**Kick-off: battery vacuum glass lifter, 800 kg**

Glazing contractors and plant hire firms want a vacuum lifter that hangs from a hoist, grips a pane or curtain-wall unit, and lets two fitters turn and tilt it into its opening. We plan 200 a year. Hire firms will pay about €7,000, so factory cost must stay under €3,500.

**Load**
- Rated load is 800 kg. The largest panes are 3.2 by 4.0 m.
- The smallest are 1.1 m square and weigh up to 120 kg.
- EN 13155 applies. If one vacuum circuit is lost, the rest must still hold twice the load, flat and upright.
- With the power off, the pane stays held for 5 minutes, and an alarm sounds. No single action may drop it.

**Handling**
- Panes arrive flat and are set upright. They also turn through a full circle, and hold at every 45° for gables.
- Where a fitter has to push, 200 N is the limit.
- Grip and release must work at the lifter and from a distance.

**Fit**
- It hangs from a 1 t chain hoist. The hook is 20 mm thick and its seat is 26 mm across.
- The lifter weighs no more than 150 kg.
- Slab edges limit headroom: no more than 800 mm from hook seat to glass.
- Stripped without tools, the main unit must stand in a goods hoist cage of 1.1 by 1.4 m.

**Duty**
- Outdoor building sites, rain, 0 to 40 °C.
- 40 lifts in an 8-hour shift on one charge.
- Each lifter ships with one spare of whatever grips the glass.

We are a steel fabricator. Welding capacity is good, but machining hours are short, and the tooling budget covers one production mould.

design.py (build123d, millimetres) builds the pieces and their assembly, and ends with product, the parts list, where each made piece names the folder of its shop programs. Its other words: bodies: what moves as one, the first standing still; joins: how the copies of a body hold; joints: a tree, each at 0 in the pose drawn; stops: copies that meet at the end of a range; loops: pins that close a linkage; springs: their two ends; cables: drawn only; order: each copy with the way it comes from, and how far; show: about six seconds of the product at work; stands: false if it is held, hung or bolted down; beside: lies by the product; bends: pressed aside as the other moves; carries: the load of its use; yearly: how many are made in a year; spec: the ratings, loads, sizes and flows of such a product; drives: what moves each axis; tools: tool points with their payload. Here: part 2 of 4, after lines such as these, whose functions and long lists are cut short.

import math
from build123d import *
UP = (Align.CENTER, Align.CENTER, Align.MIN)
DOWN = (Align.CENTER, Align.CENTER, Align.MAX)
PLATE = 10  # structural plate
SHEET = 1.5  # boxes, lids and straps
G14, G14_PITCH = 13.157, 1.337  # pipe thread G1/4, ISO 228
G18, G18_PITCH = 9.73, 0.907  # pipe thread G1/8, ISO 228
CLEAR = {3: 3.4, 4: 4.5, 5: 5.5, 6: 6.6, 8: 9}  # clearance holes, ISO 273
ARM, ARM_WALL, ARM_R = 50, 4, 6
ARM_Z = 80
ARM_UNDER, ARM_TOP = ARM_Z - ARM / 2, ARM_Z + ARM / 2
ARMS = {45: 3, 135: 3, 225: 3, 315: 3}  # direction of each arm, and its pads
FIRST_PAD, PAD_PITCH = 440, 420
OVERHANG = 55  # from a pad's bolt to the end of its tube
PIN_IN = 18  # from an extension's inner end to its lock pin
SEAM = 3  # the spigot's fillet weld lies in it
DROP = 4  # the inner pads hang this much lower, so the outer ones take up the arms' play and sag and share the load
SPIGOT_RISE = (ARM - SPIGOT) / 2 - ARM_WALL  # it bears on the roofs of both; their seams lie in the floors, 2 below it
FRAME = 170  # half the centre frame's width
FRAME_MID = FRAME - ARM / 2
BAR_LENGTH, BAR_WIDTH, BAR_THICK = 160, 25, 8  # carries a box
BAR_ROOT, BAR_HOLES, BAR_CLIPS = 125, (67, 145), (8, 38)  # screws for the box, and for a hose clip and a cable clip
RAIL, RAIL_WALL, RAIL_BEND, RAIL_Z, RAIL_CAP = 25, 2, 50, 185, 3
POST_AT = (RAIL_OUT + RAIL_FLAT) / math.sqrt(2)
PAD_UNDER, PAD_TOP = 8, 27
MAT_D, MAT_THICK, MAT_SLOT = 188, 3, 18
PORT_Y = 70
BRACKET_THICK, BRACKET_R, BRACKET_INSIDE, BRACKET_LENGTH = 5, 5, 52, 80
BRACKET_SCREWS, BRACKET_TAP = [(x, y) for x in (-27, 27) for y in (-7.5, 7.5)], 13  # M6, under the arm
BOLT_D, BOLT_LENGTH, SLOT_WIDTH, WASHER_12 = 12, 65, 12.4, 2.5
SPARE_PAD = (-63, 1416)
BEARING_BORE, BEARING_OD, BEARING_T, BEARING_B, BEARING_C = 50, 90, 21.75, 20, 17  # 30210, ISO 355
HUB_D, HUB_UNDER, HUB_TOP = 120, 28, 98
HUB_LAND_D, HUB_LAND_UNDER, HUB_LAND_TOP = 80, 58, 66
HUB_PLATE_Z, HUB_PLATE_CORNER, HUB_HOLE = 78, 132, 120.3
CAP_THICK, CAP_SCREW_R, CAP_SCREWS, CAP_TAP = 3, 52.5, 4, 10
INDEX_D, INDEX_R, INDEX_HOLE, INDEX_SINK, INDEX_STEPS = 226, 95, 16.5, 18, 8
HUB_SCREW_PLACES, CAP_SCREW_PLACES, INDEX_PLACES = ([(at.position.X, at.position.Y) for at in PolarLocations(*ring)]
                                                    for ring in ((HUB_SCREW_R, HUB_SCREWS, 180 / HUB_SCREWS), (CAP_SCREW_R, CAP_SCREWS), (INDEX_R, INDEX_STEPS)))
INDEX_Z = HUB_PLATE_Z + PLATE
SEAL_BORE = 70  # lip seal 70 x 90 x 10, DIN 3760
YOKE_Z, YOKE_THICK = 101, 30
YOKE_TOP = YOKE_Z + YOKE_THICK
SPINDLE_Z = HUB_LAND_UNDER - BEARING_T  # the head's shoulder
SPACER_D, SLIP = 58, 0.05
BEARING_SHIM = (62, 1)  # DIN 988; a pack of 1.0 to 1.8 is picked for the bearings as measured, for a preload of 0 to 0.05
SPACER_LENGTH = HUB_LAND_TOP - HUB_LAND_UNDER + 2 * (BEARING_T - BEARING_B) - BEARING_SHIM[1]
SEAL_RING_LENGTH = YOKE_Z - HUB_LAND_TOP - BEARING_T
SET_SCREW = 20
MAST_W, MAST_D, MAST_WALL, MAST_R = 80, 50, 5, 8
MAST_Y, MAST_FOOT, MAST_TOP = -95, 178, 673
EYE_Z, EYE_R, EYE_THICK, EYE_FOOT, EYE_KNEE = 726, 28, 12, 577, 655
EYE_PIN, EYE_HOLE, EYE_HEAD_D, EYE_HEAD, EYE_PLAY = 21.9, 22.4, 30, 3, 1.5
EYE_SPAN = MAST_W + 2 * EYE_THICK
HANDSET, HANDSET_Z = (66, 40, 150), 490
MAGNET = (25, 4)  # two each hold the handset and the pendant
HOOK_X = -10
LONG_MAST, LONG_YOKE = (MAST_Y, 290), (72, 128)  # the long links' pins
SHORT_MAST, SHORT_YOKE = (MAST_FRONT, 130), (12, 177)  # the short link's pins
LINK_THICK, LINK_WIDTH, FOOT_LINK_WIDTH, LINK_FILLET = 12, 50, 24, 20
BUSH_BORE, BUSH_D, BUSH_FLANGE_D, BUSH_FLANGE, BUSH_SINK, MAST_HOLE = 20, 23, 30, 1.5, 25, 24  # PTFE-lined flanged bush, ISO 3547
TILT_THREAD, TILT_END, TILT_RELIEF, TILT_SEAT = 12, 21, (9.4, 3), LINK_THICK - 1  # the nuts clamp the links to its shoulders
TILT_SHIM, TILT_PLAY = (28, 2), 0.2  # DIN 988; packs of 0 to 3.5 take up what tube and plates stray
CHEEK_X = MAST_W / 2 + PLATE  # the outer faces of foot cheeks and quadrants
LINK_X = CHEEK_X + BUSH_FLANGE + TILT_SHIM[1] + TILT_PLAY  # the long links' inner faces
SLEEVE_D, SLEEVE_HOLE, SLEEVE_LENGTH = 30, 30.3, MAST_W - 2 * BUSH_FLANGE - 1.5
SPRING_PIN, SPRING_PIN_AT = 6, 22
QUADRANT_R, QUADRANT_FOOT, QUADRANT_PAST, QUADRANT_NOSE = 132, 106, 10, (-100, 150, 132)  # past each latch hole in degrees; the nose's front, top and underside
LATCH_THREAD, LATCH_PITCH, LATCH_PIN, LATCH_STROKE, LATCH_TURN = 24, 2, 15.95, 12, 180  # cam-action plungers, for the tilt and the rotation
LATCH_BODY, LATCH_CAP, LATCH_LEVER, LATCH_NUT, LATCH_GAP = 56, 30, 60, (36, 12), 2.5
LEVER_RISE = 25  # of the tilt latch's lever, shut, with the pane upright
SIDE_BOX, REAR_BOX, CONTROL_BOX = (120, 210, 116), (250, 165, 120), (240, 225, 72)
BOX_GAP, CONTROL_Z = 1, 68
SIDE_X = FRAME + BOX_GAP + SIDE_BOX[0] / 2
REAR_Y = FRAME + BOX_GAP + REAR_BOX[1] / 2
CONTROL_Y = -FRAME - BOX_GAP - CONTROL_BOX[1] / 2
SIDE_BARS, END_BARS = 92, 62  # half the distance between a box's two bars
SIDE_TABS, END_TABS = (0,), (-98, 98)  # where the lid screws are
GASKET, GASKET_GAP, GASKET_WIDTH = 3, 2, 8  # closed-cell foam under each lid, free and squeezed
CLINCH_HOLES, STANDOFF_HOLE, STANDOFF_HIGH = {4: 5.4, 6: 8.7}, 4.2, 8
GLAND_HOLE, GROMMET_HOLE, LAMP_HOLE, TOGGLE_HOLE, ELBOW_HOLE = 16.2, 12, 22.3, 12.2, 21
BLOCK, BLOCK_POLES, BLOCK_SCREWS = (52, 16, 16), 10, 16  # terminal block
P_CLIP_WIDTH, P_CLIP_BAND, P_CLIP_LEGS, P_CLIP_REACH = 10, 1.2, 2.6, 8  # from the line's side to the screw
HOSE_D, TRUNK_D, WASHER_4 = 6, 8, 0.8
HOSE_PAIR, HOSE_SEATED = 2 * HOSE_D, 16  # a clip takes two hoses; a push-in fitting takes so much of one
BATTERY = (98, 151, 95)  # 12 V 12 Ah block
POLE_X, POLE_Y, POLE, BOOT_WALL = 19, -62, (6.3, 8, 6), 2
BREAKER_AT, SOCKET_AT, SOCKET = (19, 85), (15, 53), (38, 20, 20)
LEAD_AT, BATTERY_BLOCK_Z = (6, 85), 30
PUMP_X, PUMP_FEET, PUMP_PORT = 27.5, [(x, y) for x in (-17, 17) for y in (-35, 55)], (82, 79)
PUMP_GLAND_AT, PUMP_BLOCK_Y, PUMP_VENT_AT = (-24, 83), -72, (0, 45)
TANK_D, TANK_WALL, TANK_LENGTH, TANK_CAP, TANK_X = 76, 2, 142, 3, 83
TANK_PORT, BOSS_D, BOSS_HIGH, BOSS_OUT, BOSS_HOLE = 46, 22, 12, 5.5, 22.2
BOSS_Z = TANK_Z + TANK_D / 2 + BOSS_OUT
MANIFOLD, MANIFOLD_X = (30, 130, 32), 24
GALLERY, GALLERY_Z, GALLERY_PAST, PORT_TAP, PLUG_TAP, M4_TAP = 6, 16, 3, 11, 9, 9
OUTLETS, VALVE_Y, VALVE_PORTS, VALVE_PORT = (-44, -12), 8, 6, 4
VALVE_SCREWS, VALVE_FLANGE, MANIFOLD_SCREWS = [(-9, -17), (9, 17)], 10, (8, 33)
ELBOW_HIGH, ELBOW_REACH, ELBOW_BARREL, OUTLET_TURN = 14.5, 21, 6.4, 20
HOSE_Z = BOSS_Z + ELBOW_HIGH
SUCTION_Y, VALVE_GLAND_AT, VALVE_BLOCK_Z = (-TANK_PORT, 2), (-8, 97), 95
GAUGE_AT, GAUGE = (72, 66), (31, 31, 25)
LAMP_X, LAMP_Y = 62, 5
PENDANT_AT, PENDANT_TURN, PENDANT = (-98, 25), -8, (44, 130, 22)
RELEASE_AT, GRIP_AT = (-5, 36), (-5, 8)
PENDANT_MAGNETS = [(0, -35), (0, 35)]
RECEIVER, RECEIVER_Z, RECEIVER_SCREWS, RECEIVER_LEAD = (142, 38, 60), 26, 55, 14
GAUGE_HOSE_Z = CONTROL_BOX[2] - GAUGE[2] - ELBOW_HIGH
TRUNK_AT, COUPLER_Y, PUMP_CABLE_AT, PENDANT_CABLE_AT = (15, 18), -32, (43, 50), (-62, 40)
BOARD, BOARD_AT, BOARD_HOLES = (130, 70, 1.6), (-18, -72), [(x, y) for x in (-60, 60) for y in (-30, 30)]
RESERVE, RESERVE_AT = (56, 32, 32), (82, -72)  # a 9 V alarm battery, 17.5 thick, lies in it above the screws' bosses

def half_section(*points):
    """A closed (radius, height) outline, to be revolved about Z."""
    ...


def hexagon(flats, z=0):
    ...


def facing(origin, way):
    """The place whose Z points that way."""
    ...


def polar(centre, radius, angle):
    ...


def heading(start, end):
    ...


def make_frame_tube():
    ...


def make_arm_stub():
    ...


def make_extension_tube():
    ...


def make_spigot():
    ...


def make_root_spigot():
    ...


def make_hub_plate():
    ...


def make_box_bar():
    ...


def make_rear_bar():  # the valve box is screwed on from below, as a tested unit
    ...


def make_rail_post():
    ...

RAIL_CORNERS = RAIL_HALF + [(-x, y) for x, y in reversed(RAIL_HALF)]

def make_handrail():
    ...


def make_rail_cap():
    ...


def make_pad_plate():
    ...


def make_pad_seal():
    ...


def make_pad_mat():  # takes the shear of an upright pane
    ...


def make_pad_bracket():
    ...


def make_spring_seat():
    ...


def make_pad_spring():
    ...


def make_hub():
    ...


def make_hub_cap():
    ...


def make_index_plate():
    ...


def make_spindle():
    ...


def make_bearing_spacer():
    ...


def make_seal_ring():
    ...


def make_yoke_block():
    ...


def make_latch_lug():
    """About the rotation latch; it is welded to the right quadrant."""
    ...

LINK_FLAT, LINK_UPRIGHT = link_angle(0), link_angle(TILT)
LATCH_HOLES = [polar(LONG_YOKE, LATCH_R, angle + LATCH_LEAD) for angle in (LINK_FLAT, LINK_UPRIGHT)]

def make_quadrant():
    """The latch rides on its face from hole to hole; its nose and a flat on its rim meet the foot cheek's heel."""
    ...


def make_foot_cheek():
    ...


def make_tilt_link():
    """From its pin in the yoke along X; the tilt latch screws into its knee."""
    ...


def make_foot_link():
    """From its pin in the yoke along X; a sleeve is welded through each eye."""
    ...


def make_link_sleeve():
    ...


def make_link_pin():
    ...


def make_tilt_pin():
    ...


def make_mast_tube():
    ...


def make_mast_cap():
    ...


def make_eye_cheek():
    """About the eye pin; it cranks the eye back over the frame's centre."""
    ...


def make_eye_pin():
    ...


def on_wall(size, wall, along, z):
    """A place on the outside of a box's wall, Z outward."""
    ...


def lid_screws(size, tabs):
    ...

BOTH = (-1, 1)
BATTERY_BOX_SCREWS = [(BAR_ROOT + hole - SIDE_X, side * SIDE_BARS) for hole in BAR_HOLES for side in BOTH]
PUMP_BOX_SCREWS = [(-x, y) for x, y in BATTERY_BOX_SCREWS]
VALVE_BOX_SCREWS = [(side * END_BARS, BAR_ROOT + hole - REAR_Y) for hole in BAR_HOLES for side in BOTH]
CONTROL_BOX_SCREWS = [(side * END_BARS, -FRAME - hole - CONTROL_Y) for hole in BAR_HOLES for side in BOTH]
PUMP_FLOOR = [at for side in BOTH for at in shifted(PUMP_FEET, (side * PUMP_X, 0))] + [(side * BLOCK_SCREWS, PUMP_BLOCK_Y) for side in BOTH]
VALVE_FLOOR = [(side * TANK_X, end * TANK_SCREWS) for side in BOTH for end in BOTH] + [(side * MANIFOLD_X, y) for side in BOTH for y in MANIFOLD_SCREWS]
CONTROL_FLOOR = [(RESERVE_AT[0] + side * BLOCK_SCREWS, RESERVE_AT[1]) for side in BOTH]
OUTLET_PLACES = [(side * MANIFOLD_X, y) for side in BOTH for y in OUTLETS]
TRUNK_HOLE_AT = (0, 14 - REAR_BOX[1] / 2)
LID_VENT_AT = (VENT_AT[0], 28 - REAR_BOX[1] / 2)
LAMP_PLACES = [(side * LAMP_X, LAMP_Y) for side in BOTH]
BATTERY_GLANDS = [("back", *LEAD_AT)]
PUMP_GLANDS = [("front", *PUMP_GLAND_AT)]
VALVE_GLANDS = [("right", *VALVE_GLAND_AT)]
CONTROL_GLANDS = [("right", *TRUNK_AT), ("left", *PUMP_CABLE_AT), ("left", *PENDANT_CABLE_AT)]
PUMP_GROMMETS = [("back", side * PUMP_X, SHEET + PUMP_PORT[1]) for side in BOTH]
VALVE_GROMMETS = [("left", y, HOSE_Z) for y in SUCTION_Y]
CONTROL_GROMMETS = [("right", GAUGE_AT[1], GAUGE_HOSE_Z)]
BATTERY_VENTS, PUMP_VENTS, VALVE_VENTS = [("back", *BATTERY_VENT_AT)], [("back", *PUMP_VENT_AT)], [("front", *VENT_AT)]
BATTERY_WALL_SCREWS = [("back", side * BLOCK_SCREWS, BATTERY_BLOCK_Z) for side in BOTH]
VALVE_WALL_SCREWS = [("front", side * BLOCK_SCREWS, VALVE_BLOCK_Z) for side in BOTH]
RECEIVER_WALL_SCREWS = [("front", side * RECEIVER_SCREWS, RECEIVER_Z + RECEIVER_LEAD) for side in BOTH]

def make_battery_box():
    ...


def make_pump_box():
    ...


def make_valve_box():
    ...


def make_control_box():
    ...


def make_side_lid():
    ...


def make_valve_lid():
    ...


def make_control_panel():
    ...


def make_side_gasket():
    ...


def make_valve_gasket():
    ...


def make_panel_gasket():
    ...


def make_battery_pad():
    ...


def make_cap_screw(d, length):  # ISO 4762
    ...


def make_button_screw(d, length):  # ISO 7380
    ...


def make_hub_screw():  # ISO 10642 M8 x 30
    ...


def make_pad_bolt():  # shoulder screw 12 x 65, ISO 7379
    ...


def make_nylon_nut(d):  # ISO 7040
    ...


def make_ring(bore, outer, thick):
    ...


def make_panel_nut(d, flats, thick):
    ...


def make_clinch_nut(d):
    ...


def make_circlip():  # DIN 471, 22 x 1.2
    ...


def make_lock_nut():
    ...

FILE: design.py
LOCK_PIN_LENGTH, CLIP_AT, CLIP_WIRE, CLIP_LENGTH = 60, 54.5, 2.5, 45


def make_lock_pin():  # clevis pin, ISO 2341 B
    with BuildPart() as pin:
        Cylinder(BOLT_D / 2, LOCK_PIN_LENGTH, align=DOWN)
        end = pin.faces().sort_by(Axis.Z)[0]
        chamfer(end.edges(), 1.2, 3, reference=end)
        Cylinder(10, 4, align=UP)
        chamfer(pin.faces().sort_by(Axis.Z)[-1].edges(), 1.6)
        with Locations(Location((0, 0, -CLIP_AT), (90, 0, 0))):
            Cylinder(3.2 / 2, 2 * BOLT_D, mode=Mode.SUBTRACT)
    return pin.part


def make_pin_clip():  # R-clip, DIN 11024
    grip, loop, bend, y = (BOLT_D + CLIP_WIRE) / 2 + 0.05, 2.4 * CLIP_WIRE, 2 * CLIP_WIRE, 3.2 * CLIP_WIRE
    x = math.sqrt((grip + bend) ** 2 - y ** 2)
    back = -x - math.sqrt((bend + loop) ** 2 - (y - loop) ** 2)
    f, g = loop / (loop + bend), grip / (grip + bend)
    tip = CLIP_LENGTH + back - loop - CLIP_WIRE / 2
    with BuildPart() as clip:
        with BuildLine() as wire:
            Line((tip, 0), (back, 0))
            a = TangentArc((back, 0), (back + f * (-x - back), loop + f * (y - loop)), tangent=(-1, 0))
            b = TangentArc(a @ 1, (-g * x, g * y), tangent=a % 1)
            c = TangentArc(b @ 1, (g * x, g * y), tangent=b % 1)
            TangentArc(c @ 1, (x + 0.77 * bend, y - 0.64 * bend), tangent=c % 1)
        with BuildSketch(Plane((tip, 0, 0), z_dir=(-1, 0, 0))):
            Circle(CLIP_WIRE / 2)
        sweep(path=wire.line)
        chamfer(clip.faces().filter_by(Plane.YZ).sort_by(Axis.X)[-1].edges(), 0.2 * CLIP_WIRE)
    return clip.part


def make_magnet():
    with BuildPart() as magnet:
        Cylinder(MAGNET[0] / 2, MAGNET[1], align=UP)
        chamfer(magnet.edges().filter_by(GeomType.CIRCLE), 0.2)
    return magnet.part


def make_set_screw():  # ISO 4026 M8 x 20
    with BuildPart() as screw:
        Cylinder(8 / 2, SET_SCREW, align=DOWN)
        chamfer(screw.edges().sort_by(Axis.Z)[0], 0.6)
        extrude(hexagon(4), amount=-5, mode=Mode.SUBTRACT)
    return screw.part


def make_tilt_bush():
    with BuildPart() as bush:
        Cylinder(BUSH_D / 2, PLATE, align=DOWN)
        chamfer(bush.edges().sort_by(Axis.Z)[0], 0.3)
        Cylinder(BUSH_FLANGE_D / 2, BUSH_FLANGE, align=UP)
        Hole(BUSH_BORE / 2)
        fillet(bush.edges().group_by(Axis.Z)[-1].sort_by(SortBy.RADIUS)[0], 0.9 * BUSH_FLANGE)
    return bush.part


def make_spring_pin():  # ISO 8752, 6 x 30
    with BuildPart() as pin:
        Cylinder(SPRING_PIN / 2, SLEEVE_D)
        chamfer(pin.edges().filter_by(GeomType.CIRCLE), 0.6)
        Hole(SPRING_PIN / 2 - 1.2)
        Box(SPRING_PIN, 0.8, SLEEVE_D, align=(Align.MIN, Align.CENTER, Align.CENTER), mode=Mode.SUBTRACT)
    return pin.part


def make_latch_body():
    """It stands on its nose; spring, cam and rest notch are inside."""
    with BuildPart() as body:
        Cylinder(LATCH_THREAD / 2, LATCH_BODY, align=UP)
        chamfer(body.edges().sort_by(Axis.Z)[0], 1)
        Hole(LATCH_PIN / 2 + 0.025)
    return body.part


def make_latch_pin():
    """Half a turn of the lever draws it back, and it stays there."""
    pin, inside, cap, skirt, top = LATCH_PIN / 2, LATCH_THREAD / 2 + 0.1, LATCH_CAP / 2, LATCH_BODY - LATCH_STROKE - 2, LATCH_BODY + 12
    with BuildPart() as plunger:
        revolve(half_section((0, -LATCH_STROKE), (pin - 1, -LATCH_STROKE), (pin, 1 - LATCH_STROKE), (pin, LATCH_BODY), (inside, LATCH_BODY), (inside, skirt),
                             (cap, skirt), (cap, top - 1), (cap - 1, top), (0, top)), Axis.Z)
        with Locations(facing((0, 0, (LATCH_BODY + top) / 2), (1, 0, 0))):
            Cylinder(4.5, LATCH_LEVER, align=UP)
        fillet(plunger.edges().sort_by(Axis.X)[-1], 3)
    return plunger.part


def make_latch_nut():  # ISO 8675
    with BuildPart() as nut:
        extrude(hexagon(LATCH_NUT[0]), amount=LATCH_NUT[1])
        Hole(LATCH_THREAD / 2)
    return nut.part


RACE_ANGLE, ROLLER_LEAN, RACE_APEX, ROLLER_AT, ROLLER_D, ROLLERS = 16, 14.12, -128, 143.5, 9.4, 20


def make_bearing_cup():
    slope = math.tan(math.radians(RACE_ANGLE))
    with BuildPart() as ring:
        Cylinder(BEARING_OD / 2, BEARING_C, align=UP)
        fillet(ring.edges().filter_by(GeomType.CIRCLE).sort_by(Axis.Z)[0], 1.5)
        Cone(0.04 - RACE_APEX * slope, 0.04 + (BEARING_C - RACE_APEX) * slope, BEARING_C, align=UP, mode=Mode.SUBTRACT)
    return ring.part


def make_bearing_cone():
    half = math.radians(RACE_ANGLE - ROLLER_LEAN)
    slope, long = math.tan(math.radians(ROLLER_LEAN) - half), 0.68 * BEARING_B
    low, high, nose = BEARING_T - 0.87 * BEARING_B, BEARING_T - 0.19 * BEARING_B, BEARING_T - BEARING_B
    r_low, r_high = (low - RACE_APEX) * slope + 0.05, (high - RACE_APEX) * slope + 0.05
    cage, flare = (BEARING_BORE + BEARING_OD) / 4 + 0.2 * ROLLER_D, 0.41 * BEARING_B * math.tan(math.radians(ROLLER_LEAN))
    with BuildPart() as ring:
        with Locations((0, 0, (low + high) / 2)):
            Cone(cage - flare, cage + flare, 0.82 * BEARING_B)
            Cone(cage - flare - 1.1, cage + flare - 1.1, 0.82 * BEARING_B, mode=Mode.SUBTRACT)
        with Locations(*[Rot(0, 0, 360 * k / ROLLERS) * Pos(0, 0, RACE_APEX) * Rot(0, ROLLER_LEAN, 0) * Pos(0, 0, ROLLER_AT) for k in range(ROLLERS)]):
            Cone((ROLLER_AT - long / 2) * math.tan(half), (ROLLER_AT + long / 2) * math.tan(half), long)
        revolve(half_section((BEARING_BORE / 2, nose), (r_low + 1.1, nose), (r_low + 1.1, low), (r_low, low), (r_high, high),
                             (r_high + 3.3, high), (r_high + 3.3, BEARING_T), (BEARING_BORE / 2, BEARING_T)), Axis.Z)
        fillet(ring.edges().filter_by(GeomType.CIRCLE).group_by(Axis.Z)[-1].sort_by(SortBy.RADIUS)[0], 1.5)
    return ring.part


def make_lip_seal():
    outline = [(9.3, 0), (10, 1), (10, 9), (9.3, 10), (7.6, 10), (7.2, 9.5), (7.2, 2.8), (3, 2.8), (2.5, 4.2), (3.9, 6), (3.6, 8.8), (3, 9.5), (2.3, 9.5), (0, 7.2), (2, 2.8), (2.2, 0)]
    with BuildPart() as seal:
        revolve(half_section(*[(SEAL_BORE / 2 + r, z) for r, z in outline]), Axis.Z)
    return seal.part


# ---------------------------------------------------------------- bought vacuum parts

VALVE_HIGH, VALVE_AXIS, VALVE_THREAD, FITTING_THREAD, FITTING_HIGH = 33, 13, 9, 7, 19


def make_ball_valve():
    with BuildPart() as body:
        Cylinder(G14 / 2, VALVE_THREAD, align=DOWN)
        Cylinder(9.5, VALVE_HIGH, align=UP)
        extrude(hexagon(20), amount=5)
        extrude(hexagon(20, VALVE_HIGH), amount=-11)
        with Locations(facing((0, 0, VALVE_AXIS), (0, 1, 0))):
            Cylinder(5, 16.7, align=UP)
            Cylinder(2.6, 17, align=UP, mode=Mode.SUBTRACT)
            Sphere(5.75, mode=Mode.SUBTRACT)
        Hole(4)
        with Locations((0, 0, VALVE_HIGH)):
            Hole(G14 / 2, VALVE_THREAD)
    return body.part


def make_ball_valve_handle():
    with BuildPart() as handle:
        with Locations(facing((0, 0, VALVE_AXIS), (0, 1, 0))):
            Sphere(5.6)
            Cylinder(2.5, 18, align=UP)
        Hole(4)
        with BuildSketch(Plane((0, 17, VALVE_AXIS), x_dir=(0, 0, 1), z_dir=(0, 1, 0))):
            Circle(5)
            SlotOverall(24, 5.5)
        extrude(amount=10)
    return handle.part


def make_push_in(ways, barrel=ELBOW_BARREL):
    """A G1/4 fitting for 6 mm hose: an elbow with one way along X, a tee with two."""
    with BuildPart() as fitting:
        Cylinder(G14 / 2, FITTING_THREAD, align=DOWN)
        extrude(hexagon(16), amount=5.5)
        Cylinder(barrel, ELBOW_HIGH + barrel + 0.5, align=UP)
        fillet(fitting.edges().sort_by(Axis.Z)[-1], 0.4)
        mouths = [facing((way * ELBOW_REACH, 0, ELBOW_HIGH), (way, 0, 0)) for way in ways]
        with Locations(*mouths):
            Cylinder(5, ELBOW_REACH, align=DOWN)
            with Locations((0, 0, -2.5)):
                Cylinder(barrel - 0.4, ELBOW_REACH - 2.5, align=DOWN)
        with Locations(*mouths):
            Hole(HOSE_D / 2, HOSE_SEATED + 1)
            Hole(2, ELBOW_REACH)
        with Locations((0, 0, ELBOW_HIGH + 2.5)):
            Cylinder(2.1, 2 * ELBOW_HIGH, align=DOWN, mode=Mode.SUBTRACT)
    return fitting.part


def make_straight_fitting():
    with BuildPart() as fitting:
        Cylinder(G14 / 2, FITTING_THREAD, align=DOWN)
        extrude(hexagon(16), amount=5.5)
        Cylinder(5.9, FITTING_HIGH - 2.5, align=UP)
        Cylinder(5, FITTING_HIGH, align=UP)
        Hole(2.25)
        with Locations((0, 0, FITTING_HIGH)):
            Hole(HOSE_D / 2 + 0.1, HOSE_SEATED + 1)
    return fitting.part


SOCKET_D, SOCKET_TAIL, SOCKET_MOUTH, PLUG_LENGTH, STEM_GAP = 14, 22, 28, 22, 10
SOCKET_HIGH = ELBOW_HIGH + ELBOW_BARREL + 0.5 + SOCKET_D / 2  # it lies on a pad's fitting


def make_hose_socket():
    """A quick coupler along Z, which shuts when its plug is pulled."""
    body, sleeve = SOCKET_D / 2, SOCKET_D / 2 + 0.75
    with BuildPart() as socket:
        revolve(half_section((0, -SOCKET_TAIL), (5, -SOCKET_TAIL), (5, 2 - SOCKET_TAIL), (body, 2 - SOCKET_TAIL), (body, 12), (sleeve, 12), (sleeve, SOCKET_MOUTH), (0, SOCKET_MOUTH)), Axis.Z)
        Hole(HOSE_D / 2)
    return socket.part


def make_hose_plug():
    with BuildPart() as nipple:
        with Locations((0, 0, SOCKET_MOUTH)):
            Cylinder(HOSE_D / 2, 12, align=DOWN)
            Cylinder(5.5, PLUG_LENGTH, align=UP)
        Hole(2.25)
        with Locations((0, 0, SOCKET_MOUTH + PLUG_LENGTH)):
            Hole(HOSE_D / 2 + 0.1, HOSE_SEATED + 1)
    return nipple.part


def make_socket_tie():  # round the socket and the barrel of the fitting under it
    band, rise = 1.1, SOCKET_HIGH - ELBOW_HIGH
    with BuildPart() as tie:
        with BuildSketch(Plane.XY.offset(-14)):
            for grow, mode in ((band, Mode.ADD), (0, Mode.SUBTRACT)):
                upper, lower = SOCKET_D / 2 + grow, ELBOW_BARREL - 0.4 + grow
                Circle(upper, mode=mode)
                with Locations((0, -rise)):
                    Circle(lower, mode=mode)
                Polygon((upper, 0), (-upper, 0), (-lower, -rise), (lower, -rise), align=None, mode=mode)
        extrude(amount=3.6)
    return tie.part


def make_pad_screen():
    with BuildPart() as screen:
        Cylinder(G14 / 2, FITTING_THREAD, align=DOWN)
        extrude(hexagon(5), amount=-3, mode=Mode.SUBTRACT)
        with PolarLocations(4.4, 6, 30):
            Hole(1)
    return screen.part


def make_port_plug():
    with BuildPart() as plug:
        Cylinder(G18 / 2, 6, align=DOWN)
        Cylinder(7, 3, align=UP)
        extrude(hexagon(5, 3), amount=-4, mode=Mode.SUBTRACT)
    return plug.part


def make_release_valve():
    with BuildPart() as valve:
        Box(MANIFOLD[0], 44, VALVE_FLANGE, align=UP)
        Box(24, 24, 20, align=UP)
        Cylinder(13, 50, align=UP)
        Cylinder(5, 55, align=UP)  # the vent's silencer
        with Locations(*VALVE_SCREWS):
            Hole(CLEAR[4] / 2)
        with GridLocations(0, 2 * VALVE_PORTS, 1, 2):
            Cylinder(VALVE_PORT / 2, 12, align=UP, mode=Mode.SUBTRACT)
        with Locations((0, 0, 10)):
            Box(VALVE_PORT + 1, 2 * VALVE_PORTS + VALVE_PORT + 1, 5, mode=Mode.SUBTRACT)
    return valve.part


TRANSMITTER_HIGH = 48


def make_transmitter():
    with BuildPart() as sensor:
        Cylinder(G14 / 2, FITTING_THREAD, align=DOWN)
        extrude(hexagon(19), amount=8)
        Cylinder(9, TRANSMITTER_HIGH - 12, align=UP)
        Cylinder(6, TRANSMITTER_HIGH, align=UP)
        Cylinder(1.5, 2 * FITTING_THREAD, mode=Mode.SUBTRACT)
    return sensor.part


FILTER_HIGH, BOWL = HOSE_Z - SHEET - MANIFOLD[2], (12, 48)


def make_filter():
    with BuildPart() as body:
        revolve(half_section((0, -FITTING_THREAD), (G14 / 2, -FITTING_THREAD), (G14 / 2, 0), (14, 0), (14, BOWL[0]), (7, BOWL[0]), (7, sum(BOWL)),
                             (14, sum(BOWL)), (14, FILTER_HIGH + 7), (0, FILTER_HIGH + 7)), Axis.Z)
        with Locations(facing((ELBOW_REACH, 0, FILTER_HIGH), (1, 0, 0))):
            Cylinder(6, ELBOW_REACH, align=DOWN)
            Hole(HOSE_D / 2 + 0.1, ELBOW_REACH)
        with Locations((0, 0, FILTER_HIGH + 4)):
            Cylinder(3.5, 2 * FILTER_HIGH, align=DOWN, mode=Mode.SUBTRACT)
    return body.part


MOTOR_Z, MOTOR_END, MOTOR_FACE, MOTOR_TAGS, MOTOR_SHAFT, CRANK_END = 40, -54, 21, 12, 6, 54


def make_pump():
    with BuildPart() as pump:
        with Locations(*PUMP_FEET):  # rubber mounts
            Cylinder(7, 10, align=UP)
            Cylinder(4 / 2, M4_TAP, align=UP, mode=Mode.SUBTRACT)
        with Locations((0, 12, 10)):
            Box(50, 116, 3, align=UP)
        with Locations((0, 45, 13)):  # crankcase, then the diaphragm head with its four screws
            Box(48, 48, 57, align=UP)
        with Locations(facing((0, CRANK_END, MOTOR_Z), (0, 1, 0))):
            Cylinder(17, CRANK_END - MOTOR_FACE, align=DOWN, mode=Mode.SUBTRACT)
        with BuildSketch(Plane.XY.offset(70)):
            with Locations((0, 45)):
                RectangleRounded(52, 52, 6)
        extrude(amount=18)
        with Locations((0, 45, 88)):
            with GridLocations(40, 40, 2, 2):
                Cylinder(3.5, 3, align=UP)
        with Locations(facing((0, *PUMP_PORT), (0, 1, 0))):
            Cylinder(6, 15, align=DOWN)
            Hole(HOSE_D / 2 + 0.1, HOSE_SEATED + 1)
        with Locations(facing((0, 20, PUMP_PORT[1]), (0, -1, 0))):  # exhaust silencer
            Cylinder(6, 20, align=UP)
    return pump.part


def make_pump_motor():
    with BuildPart() as motor:
        with Locations(facing((0, MOTOR_END, MOTOR_Z), (0, -1, 0))):
            Cylinder(23, MOTOR_FACE - MOTOR_END, align=DOWN)
            Cylinder(7, 4, align=UP)
            Cylinder(MOTOR_SHAFT / 2 + 0.02, MOTOR_FACE - MOTOR_END, align=DOWN, mode=Mode.SUBTRACT)
        with Locations((-MOTOR_TAGS, MOTOR_END, MOTOR_Z), (MOTOR_TAGS, MOTOR_END, MOTOR_Z)):
            Box(5, 10, 1)
    return motor.part


def make_pump_crank():
    """The motor's shaft, with the eccentric that works the diaphragm."""
    with BuildPart() as crank:
        with Locations(facing((0, CRANK_END - 0.1, MOTOR_Z), (0, 1, 0))):
            Cylinder(MOTOR_SHAFT / 2, CRANK_END - MOTOR_END - 0.2, align=DOWN)
            with Locations((2, 0, -4)):
                Cylinder(10, 10, align=DOWN)
    return crank.part


COUPLER_OUT, COUPLER_IN = 58, 16


def make_coupler():
    with BuildPart() as body:
        revolve(half_section((0, -COUPLER_IN), (8, -COUPLER_IN), (8, 38), (9, 38), (9, 46), (6, 46), (6, COUPLER_OUT), (0, COUPLER_OUT)), Axis.Z)
        extrude(hexagon(21), amount=6)
        Hole(HOSE_D / 2 + 0.1)
    return body.part


# ---------------------------------------------------------------- bought electric parts

GLAND_OUT, GLAND_IN = 23, 7


def make_gland():
    with BuildPart() as gland:
        Cylinder(9.1, GLAND_OUT, align=UP)
        fillet(gland.edges().sort_by(Axis.Z)[-1], 3.5)
        Cylinder(16 / 2, GLAND_IN, align=DOWN)
        extrude(hexagon(19), amount=5.5)
        extrude(hexagon(19, 6.5), amount=8)
        Hole(5)
    return gland.part


def make_grommet(bore):
    neck = GROMMET_HOLE / 2
    with BuildPart() as grommet:
        revolve(half_section((bore / 2, 2), (7.4, 2), (8, 1.4), (8, 0), (neck, 0), (neck, -SHEET), (neck + 0.8, -SHEET), (neck - 0.5, -SHEET - 3), (bore / 2, -SHEET - 3)), Axis.Z)
    return grommet.part


def make_breather():
    """A grommet with a rain cap over its filter."""
    with BuildPart() as breather:
        add(make_grommet(8))
        with Locations((0, 0, 2)):
            Cylinder(7.4, 4, align=UP)
            Cylinder(4, 2, align=UP, mode=Mode.SUBTRACT)
            with PolarLocations(5, 4):
                Box(6, 3, 2, align=UP, mode=Mode.SUBTRACT)
        fillet(breather.faces().sort_by(Axis.Z)[-1].edges(), 1.5)
    return breather.part


def make_p_clip(d):
    """A nylon clip for a line of that size, which runs along Y."""
    mid, end = P_CLIP_BAND / 2, d / 2 + P_CLIP_REACH + 5
    loop, bend, centre, upper = d / 2 + mid, 1 + mid, d / 2 + P_CLIP_BAND, P_CLIP_LEGS - mid
    fall = math.asin((centre - upper - bend) / (loop + bend))
    knee = (loop + bend) * math.cos(fall)
    with BuildPart() as clip:
        with BuildLine(Plane.XZ) as path:
            Line((end, mid), (0, mid))
            CenterArc((0, centre), loop, -90, -270 - math.degrees(fall))
            CenterArc((knee, upper + bend), bend, 180 - math.degrees(fall), 90 + math.degrees(fall))
            Line((knee, upper), (end, upper))
        with BuildSketch(Plane((end, 0, mid), x_dir=(0, 1, 0), z_dir=(-1, 0, 0))):
            Rectangle(P_CLIP_WIDTH, P_CLIP_BAND)
        sweep(path=path.line)
        with Locations((d / 2 + P_CLIP_REACH, 0)):
            Hole(4.4 / 2)
        fillet(clip.edges().filter_by(Axis.Z).group_by(Axis.X)[-1], 0.4 * P_CLIP_WIDTH)
    return clip.part


def make_terminal_block():
    with BuildPart() as block:
        Box(*BLOCK, align=UP)
        with Locations((0, 0, BLOCK[2])):
            with GridLocations(5, 7, BLOCK_POLES, 2):
                Box(3.6, 3.6, 2, align=DOWN, mode=Mode.SUBTRACT)
        with GridLocations(2 * BLOCK_SCREWS, 0, 2, 1):
            Cylinder(4 / 2, M4_TAP, align=UP, mode=Mode.SUBTRACT)
    return block.part


def make_battery():
    with BuildPart() as battery:
        Box(*BATTERY, align=UP)
        fillet(battery.edges().filter_by(Axis.X).group_by(Axis.Z)[-1], 2)
        with Locations((-POLE_X, POLE_Y, BATTERY[2]), (POLE_X, POLE_Y, BATTERY[2])):
            Box(*POLE, align=UP)
    return battery.part


def make_pole_boot():
    """A push-on receptacle in a hard sleeve."""
    with BuildPart() as boot:
        Box(POLE[0] + 2 * BOOT_WALL, POLE[1] + 2 * BOOT_WALL, POLE[2] + BOOT_WALL, align=UP)
        Box(*POLE, align=UP, mode=Mode.SUBTRACT)
    return boot.part


def make_reserve_battery():
    with BuildPart() as case:
        Box(*RESERVE, align=UP)
        fillet(case.edges().filter_by(Axis.Z), 3)
        with GridLocations(2 * BLOCK_SCREWS, 0, 2, 1):
            Cylinder(4 / 2, M4_TAP, align=UP, mode=Mode.SUBTRACT)
    return case.part


LAMP_DEEP, BREAKER_DEEP, TOGGLE_DEEP = 42, 20, 28


def make_panel_body(depth):
    """The body of a 22 mm panel device, IEC 60947-5-1."""
    with BuildPart() as body:
        Cylinder(14.5, 3, align=UP)
        Cylinder(11, depth, align=DOWN)
    return body.part


def make_lens():
    with BuildPart() as lens:
        with Locations((0, 0, 3)):
            Cylinder(13.5, 9, align=UP)
        fillet(lens.edges().sort_by(Axis.Z)[-1], 3.6)
    return lens.part


def make_breaker_knob():
    with BuildPart() as knob:
        with Locations((0, 0, 3)):
            Cylinder(12.5, 5, align=UP)
            Box(26, 7, 15, align=UP)
        fillet(knob.faces().sort_by(Axis.Z)[-1].edges(), 2)
    return knob.part


def make_toggle():
    with BuildPart() as switch:
        with Locations((0, 0, -SHEET)):
            Box(18, 26, TOGGLE_DEEP - SHEET, align=DOWN)
            Cylinder(6, 11, align=UP)
    return switch.part


def make_toggle_lever():
    with BuildPart() as lever:
        with Locations((0, 0, 11 - SHEET)):
            Cone(2, 3, 16, align=UP)
        fillet(lever.edges().sort_by(Axis.Z)[-1], 2)
    return lever.part


def make_snap_in(size, window, port=False):
    """A panel unit with a bezel, a window in it and two catches."""
    with BuildPart() as unit:
        Box(size[0] + 6, size[1] + 6, 4, align=UP)
        chamfer(unit.edges().group_by(Axis.Z)[-1], 1)
        Box(*size, align=DOWN)
        with Locations((0, 0, 4)):
            Box(*window, 1, align=DOWN, mode=Mode.SUBTRACT)
        with BuildSketch(Plane.XZ):
            edge = size[0] / 2
            Polygon((-edge - 0.7, -SHEET), (-edge, -SHEET - 5), (edge, -SHEET - 5), (edge + 0.7, -SHEET), align=None)
        extrude(amount=4, both=True)
        if port:
            with Locations((0, 0, -size[2])):
                Cylinder(G14 / 2, VALVE_THREAD, align=UP, mode=Mode.SUBTRACT)
    return unit.part


def make_window(size, z):
    with BuildPart() as window:
        with Locations((0, 0, z)):
            Box(*size, 1, align=UP)
    return window.part


METER_WINDOW, GAUGE_WINDOW, SOCKET_FLAP = (62, 24), (22, 12), (24, 16)


def make_receiver():
    """It stands on its back, along Z."""
    with BuildPart() as case:
        Box(RECEIVER[0], RECEIVER[2], RECEIVER[1] - 14, align=UP)
        fillet(case.edges().filter_by(Axis.Z), 5)
        with Locations((0, RECEIVER_LEAD)):
            Cylinder(GROMMET_HOLE / 2 - 0.2, 5, align=DOWN)
            with GridLocations(2 * RECEIVER_SCREWS, 0, 2, 1):
                Cylinder(4 / 2, M4_TAP, align=UP, mode=Mode.SUBTRACT)
    return case.part


def make_receiver_frame():
    with BuildPart() as frame:
        with BuildSketch(Plane.XY.offset(RECEIVER[1] - 14)):
            RectangleRounded(RECEIVER[0] + 2, RECEIVER[2] + 2, 6)
        extrude(amount=7)
    return frame.part


def make_receiver_cover():
    with BuildPart() as cover:
        with BuildSketch(Plane.XY.offset(RECEIVER[1] - 7)):
            RectangleRounded(RECEIVER[0], RECEIVER[2], 5)
        extrude(amount=7)
        fillet(cover.faces().sort_by(Axis.Z)[-1].edges(), 3)
        with Locations((0, 0, RECEIVER[1])):
            with GridLocations(0, RECEIVER[2] - 14, 1, 2):  # its two screws
                Hole(4, 2)
                Cylinder(3, 2, align=DOWN)
                Box(4, 0.8, 1, align=DOWN, mode=Mode.SUBTRACT)
            with Locations((-58, 6), (-58, -6)):  # its two status lamps
                Cylinder(2.5, 1, align=UP)
    return cover.part


def make_receiver_horn():
    with BuildPart() as horn:
        with Locations((42, 0, RECEIVER[1])):
            Cylinder(14, 4, align=UP)
            with Locations((0, 0, 4)):
                Hole(5, 3)
    return horn.part


def make_pendant():
    with BuildPart() as case:
        Box(*PENDANT, align=UP)
        fillet(case.edges().filter_by(Axis.Z), 6)
        with Locations(facing((0, -PENDANT[1] / 2, PENDANT[2] / 2), (0, -1, 0))):
            Cone(9, 5, 18, align=UP)
        with Locations(*PENDANT_MAGNETS):
            Cylinder(MAGNET[0] / 2, MAGNET[1], align=UP, mode=Mode.SUBTRACT)
    return case.part


def make_pendant_cover():
    with BuildPart() as cover:
        with BuildSketch(Plane.XY.offset(PENDANT[2])):
            RectangleRounded(PENDANT[0] - 10, PENDANT[1] - 18, 4)
        extrude(amount=2)
        with Locations((*RELEASE_AT, PENDANT[2] + 2)):  # a collar guards the release button
            Cylinder(11.5, 6, align=UP)
            Cylinder(9.5, 6, align=UP, mode=Mode.SUBTRACT)
    return cover.part


def make_push_button():
    with BuildPart() as button:
        Cylinder(9, 5, align=UP)
        fillet(button.edges().sort_by(Axis.Z)[-1], 2)
    return button.part


HANDSET_MAGNETS = [facing((HANDSET[0] / 2 + MAGNET[1], 0, z), (-1, 0, 0)) for z in (102, 133)]


def make_handset():
    with BuildPart() as case:
        for z, width in ((0, HANDSET[0] - 12), (HANDSET[2], HANDSET[0])):
            with BuildSketch(Plane.XY.offset(z)):
                RectangleRounded(width, HANDSET[1], 10)
        loft()
        with Locations(*HANDSET_MAGNETS):
            Cylinder(MAGNET[0] / 2 + 2, 14, align=UP)
            Cylinder(MAGNET[0] / 2, MAGNET[1], align=UP, mode=Mode.SUBTRACT)
        with Locations(*[facing((x, HANDSET[1] / 2, z), (0, 1, 0)) for x in (-12, 12) for z in (80, 115)]):  # its keys
            Cylinder(8, 2, align=UP)
        with Locations(*[facing((x, -HANDSET[1] / 2, z), (0, -1, 0)) for x in (-15, 15) for z in (45, 100)]):  # the screws in its back
            Hole(3.5, 3)
            with Locations((0, 0, -1)):
                Cylinder(2.6, 2, align=DOWN)
                Box(3.4, 0.8, 1, align=DOWN, mode=Mode.SUBTRACT)
        with Locations(*[(x, -HANDSET[1] / 2, HANDSET[2] - 10) for x in (-5, 15)]):  # lugs for its strap
            Box(5, 8, 12)
    return case.part


def make_handset_bumper():
    with BuildPart() as bumper:
        with BuildSketch(Plane.XY.offset(HANDSET[2])):
            RectangleRounded(HANDSET[0] + 5, HANDSET[1] + 6, 20)
        extrude(amount=42)
        fillet(bumper.faces().sort_by(Axis.Z)[-1].edges(), 16)
    return bumper.part


def make_handset_aerial():
    with BuildPart() as aerial:
        revolve(half_section(*[(r, HANDSET[2] + 42 + z) for r, z in ((0, 0), (12, 0), (12, 55), (7, 62), (6, 105), (4, 108), (0, 108))]), Axis.Z)
    return aerial.part


def make_hook():
    """The crane's hook with its block, about the pin that it carries."""
    wire, bend = 10, 23
    lift = bend - wire - EYE_PIN / 2
    with BuildPart() as hook:
        with BuildLine(Plane.YZ) as path:
            throat = CenterArc((0, lift), bend, 170, 235)
            neck = JernArc(throat @ 1, throat % 1, 2 * bend, -20)
        with BuildSketch(Plane(path.wire() @ 0, z_dir=path.wire() % 0)):
            Circle(wire)
        sweep(path=path.wire())
        revolve(half_section((0, 30), (11, 30), (12, 46), (20, 52), (25, 68), (25, 104), (20, 118), (0, 118)), Axis.Z)
        with BuildSketch(Plane.XY.offset(118)):
            RectangleRounded(30, 16, 6)
        extrude(amount=14)
        with Locations((0, 0, 92)):
            Cylinder(4, 56, rotation=(0, 90, 0))  # the bolt that closes its shells
            Cylinder(8, 52, rotation=(90, 0, 0))
        with BuildSketch(Plane.XZ):  # the chain's anchor bolt
            with Locations((0, 92)):
                RegularPolygon(5, 6, major_radius=False)
        extrude(amount=30, both=True)
    return hook.part


# ---------------------------------------------------------------- places

FLIP = Rot(180, 0, 0)
PADS = [(angle, k) for angle, count in ARMS.items() for k in range(count)]
INNER_PADS = [i for i, (angle, k) in enumerate(PADS) if k == 0]
OUTER_PADS = [i for i, (angle, k) in enumerate(PADS) if k > 0]  # each is on an extension
END_PADS = [i for i, (angle, k) in enumerate(PADS) if k == ARMS[angle] - 1]
THROUGH_PADS = [i for i in range(len(PADS)) if i not in END_PADS]
ROOT_PADS = [i for i in THROUGH_PADS if i + 1 in THROUGH_PADS]  # the arms' inner pads
ELBOW_PADS = [i for i in THROUGH_PADS if i not in ROOT_PADS]
SPARE = len(PADS)
STATIONS = [Rot(0, 0, angle) * Pos(FIRST_PAD + k * PAD_PITCH, 0, 0) for angle, k in PADS]
HANDS = [1 if angle % 180 < 90 else -1 for angle, k in PADS]  # the side of its arm that a pad's valve is on
PAD_PLACES = [at * Rot(0, 0, 90 - 90 * hand) for at, hand in zip(STATIONS, HANDS)] + [Pos(*SPARE_PAD, 0) * Rot(0, 0, 120)]
TUBE_ENDS = [at * Pos(OVERHANG, 0, ARM_Z) for at in STATIONS]
PORTS = [at * Pos(0, PORT_Y, PAD_TOP) for at in PAD_PLACES]
DROPS = [DROP * (k == 0) for angle, k in PADS]
BOLTS = [at * facing((0, -(BOLT_LENGTH + WASHER_12) / 2, ARM_Z - drop), (0, 1, 0)) for at, drop in zip(PAD_PLACES, DROPS)]
LOCK_PINS = [TUBE_ENDS[i] * Location(Plane((SEAM + PIN_IN, -HANDS[i] * ARM / 2, 0), x_dir=(HANDS[i], 0, HANDS[i]), z_dir=(0, -HANDS[i], 0))) for i in THROUGH_PADS]
PIN_CLIPS = [at * Pos(0, 0, -CLIP_AT) * Rot(0, 0, 90) * Rot(90 + 90 * HANDS[i], 0, 0) for i, at in zip(THROUGH_PADS, LOCK_PINS)]
BARS = ([Rot(0, 0, turn) * Pos(BAR_ROOT, side * SIDE_BARS, ARM_UNDER - BAR_THICK) for turn in (0, 180) for side in BOTH]
        + [Rot(0, 0, 270) * Pos(FRAME, side * END_BARS, CONTROL_Z - BAR_THICK) for side in BOTH])
REAR_BARS = [Rot(0, 0, 90) * Pos(BAR_ROOT, side * END_BARS, ARM_UNDER - BAR_THICK) for side in BOTH]
HOSE_CLIP_SCREWS = [at * Pos(BAR_CLIPS[0], 0) * Rot(0, 180, 0) for at in BARS[:4]]  # under the side boxes' bars
CABLE_CLIP_SCREWS = [at * Pos(BAR_CLIPS[1], 0) * Rot(0, 180, 0) for at in BARS[:2]]
CLIP_SCREWS = HOSE_CLIP_SCREWS + CABLE_CLIP_SCREWS
BEARINGS = [Pos(0, 0, HUB_LAND_UNDER) * FLIP, Pos(0, 0, HUB_LAND_TOP)]
EYE = Pos(0, 0, EYE_Z)
HANDSET_PLACE = Pos(-EYE_SPAN / 2 - HANDSET[0] / 2 - MAGNET[1], MAST_Y, HANDSET_Z)

AT_BATTERY, AT_PUMPS, AT_VALVES, AT_CONTROL = Pos(SIDE_X, 0, ARM_UNDER), Pos(-SIDE_X, 0, ARM_UNDER), Pos(0, REAR_Y, ARM_UNDER), Pos(0, CONTROL_Y, CONTROL_Z)
BOXES = [(AT_BATTERY, SIDE_BOX, SIDE_TABS), (AT_PUMPS, SIDE_BOX, SIDE_TABS), (AT_VALVES, REAR_BOX, END_TABS), (AT_CONTROL, CONTROL_BOX, END_TABS)]
LIDS = [at * Pos(0, 0, size[2] - SHEET) for at, size, tabs in BOXES]
PANEL = LIDS[3] * Pos(0, 0, SHEET)


def on_walls(box, places):
    at, size, tabs = BOXES[box]
    return [at * on_wall(size, *place) for place in places]


def on_floor(box, places, z=SHEET):
    return [BOXES[box][0] * Pos(x, y, z) for x, y in places]


def across(x):
    """The plane of the mast's and the yoke's plates."""
    return Location(Plane.YZ.offset(x))


def sideways(x, places):
    """At each (y, z), on the left and on the right, facing outward."""
    return [facing((side * x, *at), (side, 0, 0)) for at in places for side in BOTH]


LONG_PINS, SHORT_PINS = [LONG_YOKE, LONG_MAST], [SHORT_YOKE, SHORT_MAST]
PLATES = [across(x) for x in (-CHEEK_X, CHEEK_X - PLATE)]
LONG_LINKS = [across(x) * Pos(*LONG_YOKE) * Rot(0, 0, LINK_FLAT) for x in (-LINK_X - LINK_THICK, LINK_X)]
SHORT_LINK_PLACE = across(-LINK_THICK / 2) * Pos(*SHORT_YOKE) * Rot(0, 0, heading(SHORT_YOKE, SHORT_MAST))
SLEEVES = [across(0) * Pos(*at) for at in SHORT_PINS]
BUSHES = sideways(CHEEK_X, LONG_PINS) + [at * FLIP for at in sideways(CHEEK_X - PLATE, SHORT_PINS)]

LATCHES = [Location(Plane((-CHEEK_X - LATCH_GAP, *LATCH_HOLES[0]), x_dir=(0, *polar((0, 0), -1, LINK_FLAT - LINK_UPRIGHT - LEVER_RISE)), z_dir=(-1, 0, 0))),
           Pos(INDEX_R, 0, INDEX_Z + PLATE + LATCH_GAP) * Rot(0, 0, -90)]  # for the tilt and the rotation; their levers swing clear of the turning frame
LATCH_NUTS = [facing((-LINK_X - LINK_THICK, *LATCH_HOLES[0]), (-1, 0, 0)), Pos(INDEX_R, 0, QUADRANT_FOOT + LINK_THICK) * Rot(0, 0, 30)]

LID_SCREWS = [[LIDS[box] * Pos(*at, SHEET) for at in lid_screws(size, tabs)] for box, (place, size, tabs) in enumerate(BOXES)]
BOX_SCREWS = [on_floor(0, BATTERY_BOX_SCREWS, 2 * SHEET), on_floor(1, PUMP_BOX_SCREWS), [], on_floor(3, CONTROL_BOX_SCREWS)]
REAR_NUTS, REAR_SCREWS = on_floor(2, VALVE_BOX_SCREWS), [at * FLIP for at in on_floor(2, VALVE_BOX_SCREWS, -BAR_THICK)]
FLOOR_SCREWS = [[at * FLIP for at in on_floor(box, places, 0)] for box, places in enumerate(([], PUMP_FLOOR, VALVE_FLOOR, CONTROL_FLOOR))]
INSIDE = Pos(0, 0, -SHEET) * FLIP
WALL_SCREWS = on_walls(0, BATTERY_WALL_SCREWS) + on_walls(2, VALVE_WALL_SCREWS) + [at * INSIDE for at in on_walls(3, RECEIVER_WALL_SCREWS)]
GLANDS = [on_walls(box, places) for box, places in enumerate((BATTERY_GLANDS, PUMP_GLANDS, VALVE_GLANDS, CONTROL_GLANDS))]
GROMMETS = [[], on_walls(1, PUMP_GROMMETS), on_walls(2, VALVE_GROMMETS), on_walls(3, CONTROL_GROMMETS)]
BREATHERS = [on_walls(box, places) for box, places in enumerate((BATTERY_VENTS, PUMP_VENTS, VALVE_VENTS, []))]
LID_VENT = LIDS[2] * Pos(*LID_VENT_AT, SHEET)
BLOCKS = [on_walls(0, [("back", 0, BATTERY_BLOCK_Z)])[0] * INSIDE, AT_PUMPS * Pos(0, PUMP_BLOCK_Y, SHEET), on_walls(2, [("front", 0, VALVE_BLOCK_Z)])[0] * INSIDE]
BREAKER, CHARGE_SOCKET = on_walls(0, [("front", *BREAKER_AT), ("front", *SOCKET_AT)])
COUPLER, RADIO = on_walls(3, [("right", COUPLER_Y, GAUGE_HOSE_Z), ("front", 0, RECEIVER_Z)])
PUMPS = on_floor(1, [(side * PUMP_X, 0) for side in BOTH])
TANKS = on_floor(2, [(side * TANK_X, 0) for side in BOTH], 0)
MANIFOLDS = on_floor(2, [(side * MANIFOLD_X, 0) for side in BOTH])
VALVES = [at * Pos(0, VALVE_Y, MANIFOLD[2]) for at in MANIFOLDS]
TRANSMITTERS = [at * Pos(0, OUTLETS[0], MANIFOLD[2]) for at in MANIFOLDS]
FILTERS = [at * Pos(0, TANK_PORT, MANIFOLD[2]) * Rot(0, 0, -90) for at in MANIFOLDS]
CHECK_VALVES = [at * Pos(0, -TANK_PORT, BOSS_Z) * Rot(0, 0, 180) for at in TANKS]
TANK_ELBOWS = [at * Pos(0, TANK_PORT, BOSS_Z) * Rot(0, 0, -90) for at in TANKS]
OUTLET_TEES = [at * Rot(0, 0, OUTLET_TURN) * FLIP for at in on_floor(2, OUTLET_PLACES)]
PAD_FITTINGS = [at * Pos(0, PORT_Y * hand, PAD_TOP + VALVE_HIGH) * Rot(0, 0, 180) for at, hand in zip(STATIONS, HANDS)]  # X points inward
OVER_FITTINGS = [PAD_FITTINGS[i] * Location(Plane((0, 0, SOCKET_HIGH), x_dir=(0, -1, 0), z_dir=(-1, 0, 0))) for i in THROUGH_PADS]
STEMS = [PAD_FITTINGS[i] * facing((HOSE_SEATED - ELBOW_REACH, 0, ELBOW_HIGH), (-1, 0, 0)) for i in ROOT_PADS]  # each carries a coupler on the tee's outer mouth
ON_STEMS = [at * Pos(0, 0, HOSE_SEATED + STEM_GAP + SOCKET_TAIL) for at in STEMS]
HOSE_SOCKETS = OVER_FITTINGS + ON_STEMS
GAUGE_TEE = PANEL * Pos(*GAUGE_AT, -GAUGE[2]) * FLIP
LAMPS = [PANEL * Pos(*at) for at in LAMP_PLACES]
TOGGLE = PANEL * Pos(0, LAMP_Y)
PENDANT_PLACE = PANEL * Pos(*PENDANT_AT) * Rot(0, 0, PENDANT_TURN)
BOARD_PLACE = AT_CONTROL * Pos(*BOARD_AT, STANDOFF_HIGH)
RESERVE_PLACE = AT_CONTROL * Pos(*RESERVE_AT, SHEET)


def each(piece, places):
    return [place * piece for place in places]


def flat(lists):
    return [item for items in lists for item in items]


if __name__ == "__main__":
    assembly = Compound(children=[
        Pos(0, 0, HUB_PLATE_Z) * make_hub_plate(),  # Hub plate-1
        *each(make_frame_tube(), [Rot(0, 0, 90 * k) * Pos(0, FRAME_MID, ARM_Z) for k in range(4)]),  # Frame tube
        *each(make_arm_stub(), [TUBE_ENDS[i] for i in INNER_PADS]),  # Arm stub
        *each(make_box_bar(), BARS),  # Box bar
        *each(make_rear_bar(), REAR_BARS),  # Rear bar
        *each(make_rail_post(), [Rot(0, 0, angle) * Pos(POST_AT, 0, ARM_TOP) for angle in ARMS]),  # Rail post
        Pos(0, 0, RAIL_Z) * make_handrail(),  # Handrail-1
        *each(make_rail_cap(), [facing((*RAIL_CORNERS[end], RAIL_Z), (side, -1, 0)) for end, side in ((0, -1), (-1, 1))]),  # Rail cap
        *each(make_extension_tube(), [TUBE_ENDS[i] for i in OUTER_PADS]),  # Extension tube
        *each(make_root_spigot(), [TUBE_ENDS[i] * Pos(0, 0, SPIGOT_RISE) for i in ROOT_PADS]),  # Root spigot
        *each(make_spigot(), [TUBE_ENDS[i] * Pos(0, 0, SPIGOT_RISE) for i in ELBOW_PADS]),  # Spigot
        *each(make_lock_pin(), LOCK_PINS),  # Lock pin
        *each(make_pin_clip(), PIN_CLIPS),  # Pin clip

        *each(make_pad_plate(), PAD_PLACES),  # Pad plate
        *each(make_pad_seal(), PAD_PLACES),  # Pad seal
        *each(make_pad_mat(), [at * Pos(0, 0, PAD_UNDER - MAT_THICK) for at in PAD_PLACES]),  # Pad mat
        *each(make_pad_screen(), [at * Pos(0, PORT_Y, PAD_UNDER) * FLIP for at in PAD_PLACES]),  # Pad screen
        *each(make_pad_bracket(), [at * Pos(0, 0, PAD_TOP) for at in PAD_PLACES]),  # Pad bracket
        *each(make_cap_screw(6, 14), [at * Pos(*screw, PAD_TOP + BRACKET_THICK) for at in PAD_PLACES for screw in BRACKET_SCREWS]),  # Bracket screw
        *each(make_ball_valve(), PORTS),  # Pad valve
        *each(make_ball_valve_handle(), PORTS),  # Pad valve handle
        *each(make_push_in(BOTH), [PAD_FITTINGS[i] for i in ROOT_PADS] + OUTLET_TEES + [GAUGE_TEE]),  # Hose tee
        *each(make_push_in([1]), TANK_ELBOWS + [PAD_FITTINGS[i] for i in ELBOW_PADS]),  # Hose elbow
        *each(make_hose_socket(), HOSE_SOCKETS),  # Hose socket
        *each(make_hose_plug(), HOSE_SOCKETS),  # Hose plug
        *each(make_socket_tie(), OVER_FITTINGS),  # Socket tie
        *each(make_ring(4, HOSE_D, 2 * HOSE_SEATED + STEM_GAP), STEMS),  # Hose stem
        *each(make_straight_fitting(), [PORTS[i] * Pos(0, 0, VALVE_HIGH) for i in END_PADS + [SPARE]]),  # Hose fitting
        *each(make_pad_spring(), [at * Pos(0, 0, PAD_TOP) for at in STATIONS]),  # Pad spring
        *each(make_spring_seat(), [at * Pos(0, 0, ARM_UNDER) for at in STATIONS]),  # Spring seat
        *each(make_pad_bolt(), BOLTS),  # Pad bolt
        *each(make_ring(13, 24, WASHER_12), BOLTS),  # Pad washer
        *each(make_nylon_nut(10), [at * FLIP for at in BOLTS]),  # Pad nut

        make_hub(),  # Hub-1
        Pos(0, 0, INDEX_Z) * make_index_plate(),  # Index plate-1
        *each(make_hub_screw(), [Pos(*at, INDEX_Z + PLATE) for at in HUB_SCREW_PLACES]),  # Hub screw
        *each(make_bearing_cup(), BEARINGS),  # Bearing cup
        *each(make_bearing_cone(), BEARINGS),  # Bearing cone
        Pos(0, 0, SPINDLE_Z) * make_spindle(),  # Spindle-1
        Pos(0, 0, SPINDLE_Z + BEARING_B) * make_bearing_spacer(),  # Bearing spacer-1
        Pos(0, 0, SPINDLE_Z + BEARING_B + SPACER_LENGTH) * make_ring(BEARING_BORE + SLIP, *BEARING_SHIM),  # Bearing shim-1
        Pos(0, 0, YOKE_Z - SEAL_RING_LENGTH) * make_seal_ring(),  # Seal ring-1
        Pos(0, 0, HUB_TOP) * FLIP * make_lip_seal(),  # Lip seal-1
        Pos(0, 0, YOKE_TOP) * make_lock_nut(),  # Spindle nut-1
        facing((0, BEARING_BORE / 2 + SET_SCREW, YOKE_Z + YOKE_THICK / 2), (0, 1, 0)) * make_set_screw(),  # Spindle set screw-1
        Pos(0, 0, HUB_UNDER - CAP_THICK) * make_hub_cap(),  # Hub cap-1
        *each(make_button_screw(5, 10), [Pos(*at, HUB_UNDER - CAP_THICK) * FLIP for at in CAP_SCREW_PLACES]),  # Cap screw
        Pos(0, 0, YOKE_Z) * make_yoke_block(),  # Yoke block-1
        *each(make_quadrant(), PLATES),  # Quadrant
        Pos(INDEX_R, 0, QUADRANT_FOOT) * make_latch_lug(),  # Latch lug-1

        *each(make_tilt_link(), LONG_LINKS),  # Tilt link
        *each(make_tilt_pin(), [across(0) * Pos(*at) for at in LONG_PINS]),  # Tilt pin
        *each(make_ring(BUSH_BORE, *TILT_SHIM), sideways(LINK_X - TILT_SHIM[1], LONG_PINS)),  # Tilt shim
        *each(make_ring(13, 24, WASHER_12), sideways(LINK_X + LINK_THICK, LONG_PINS)),  # Tilt washer
        *each(make_nylon_nut(TILT_THREAD), sideways(LINK_X + LINK_THICK + WASHER_12, LONG_PINS)),  # Tilt nut
        SHORT_LINK_PLACE * make_foot_link(),  # Foot link-1
        *each(make_link_sleeve(), SLEEVES),  # Link sleeve
        *each(make_link_pin(), SLEEVES),  # Link pin
        *each(make_spring_pin(), [at * facing((0, 0, SPRING_PIN_AT), (0, 1, 0)) for at in SLEEVES]),  # Spring pin
        *each(make_tilt_bush(), BUSHES),  # Tilt bush
        *each(make_latch_body(), LATCHES),  # Latch body
        *each(make_latch_pin(), LATCHES),  # Latch pin
        *each(make_latch_nut(), LATCH_NUTS),  # Latch nut

        Pos(0, MAST_Y, MAST_FOOT) * make_mast_tube(),  # Mast tube-1
        Pos(0, MAST_Y, MAST_TOP) * make_mast_cap(),  # Mast cap-1
        *each(make_foot_cheek(), PLATES),  # Foot cheek
        *each(make_eye_cheek(), [EYE * across(x) for x in (-EYE_SPAN / 2, MAST_W / 2)]),  # Eye cheek
        EYE * across(-EYE_SPAN / 2) * make_eye_pin(),  # Eye pin-1
        EYE * across(EYE_SPAN / 2 + EYE_PLAY + 0.05) * make_circlip(),  # Eye circlip-1
        HANDSET_PLACE * make_handset(),  # Handset-1
        HANDSET_PLACE * make_handset_bumper(),  # Handset bumper-1
        HANDSET_PLACE * make_handset_aerial(),  # Handset aerial-1
        EYE * Pos(HOOK_X, 0, 0) * make_hook(),  # Crane hook-1

        AT_BATTERY * make_battery_box(),  # Battery box-1
        AT_PUMPS * make_pump_box(),  # Pump box-1
        AT_VALVES * make_valve_box(),  # Valve box-1
        AT_CONTROL * make_control_box(),  # Control box-1
        *each(make_side_lid(), LIDS[:2]),  # Side lid
        LIDS[2] * make_valve_lid(),  # Valve lid-1
        LIDS[3] * make_control_panel(),  # Control panel-1
        *each(make_side_gasket(), [at * Pos(0, 0, -GASKET) for at in LIDS[:2]]),  # Side gasket
        LIDS[2] * Pos(0, 0, -GASKET) * make_valve_gasket(),  # Valve gasket-1
        LIDS[3] * Pos(0, 0, -GASKET) * make_panel_gasket(),  # Panel gasket-1
        *each(make_clinch_nut(4), [at * Pos(0, 0, -SHEET - GASKET_GAP) * INSIDE for at in flat(LID_SCREWS)]),  # Clinch nut
        *each(make_clinch_nut(6), REAR_NUTS),  # Rear nut
        *each(make_button_screw(6, 16), REAR_SCREWS),  # Rear screw
        *each(make_button_screw(4, 8), flat(LID_SCREWS)),  # Lid screw
        *each(make_button_screw(6, 10), flat(BOX_SCREWS)),  # Box screw
        *each(make_button_screw(4, 8), flat(FLOOR_SCREWS)),  # Floor screw
        *each(make_button_screw(4, 8), WALL_SCREWS),  # Wall screw
        *each(make_gland(), flat(GLANDS)),  # Gland
        *each(make_panel_nut(16, 22, 5), flat(GLANDS)),  # Gland nut
        *each(make_grommet(HOSE_D), flat(GROMMETS)),  # Grommet
        AT_VALVES * Pos(*TRUNK_HOLE_AT) * FLIP * make_grommet(TRUNK_D),  # Trunk grommet-1
        *each(make_breather(), flat(BREATHERS) + [LID_VENT]),  # Breather
        *each(make_terminal_block(), BLOCKS),  # Terminal block
        *each(make_p_clip(HOSE_PAIR), [at * Pos(-HOSE_PAIR / 2 - P_CLIP_REACH, 0) for at in HOSE_CLIP_SCREWS]),  # Hose clip
        *each(make_p_clip(TRUNK_D), [at * Pos(-TRUNK_D / 2 - P_CLIP_REACH, 0) for at in CABLE_CLIP_SCREWS]),  # Cable clip
        *each(make_ring(4.3, 9, WASHER_4), [at * Pos(0, 0, P_CLIP_LEGS) for at in CLIP_SCREWS]),  # Clip washer
        *each(make_button_screw(4, 8), [at * Pos(0, 0, P_CLIP_LEGS + WASHER_4) for at in CLIP_SCREWS]),  # Clip screw

        AT_BATTERY * Pos(0, 0, SHEET) * make_battery_pad(),  # Battery pad-1
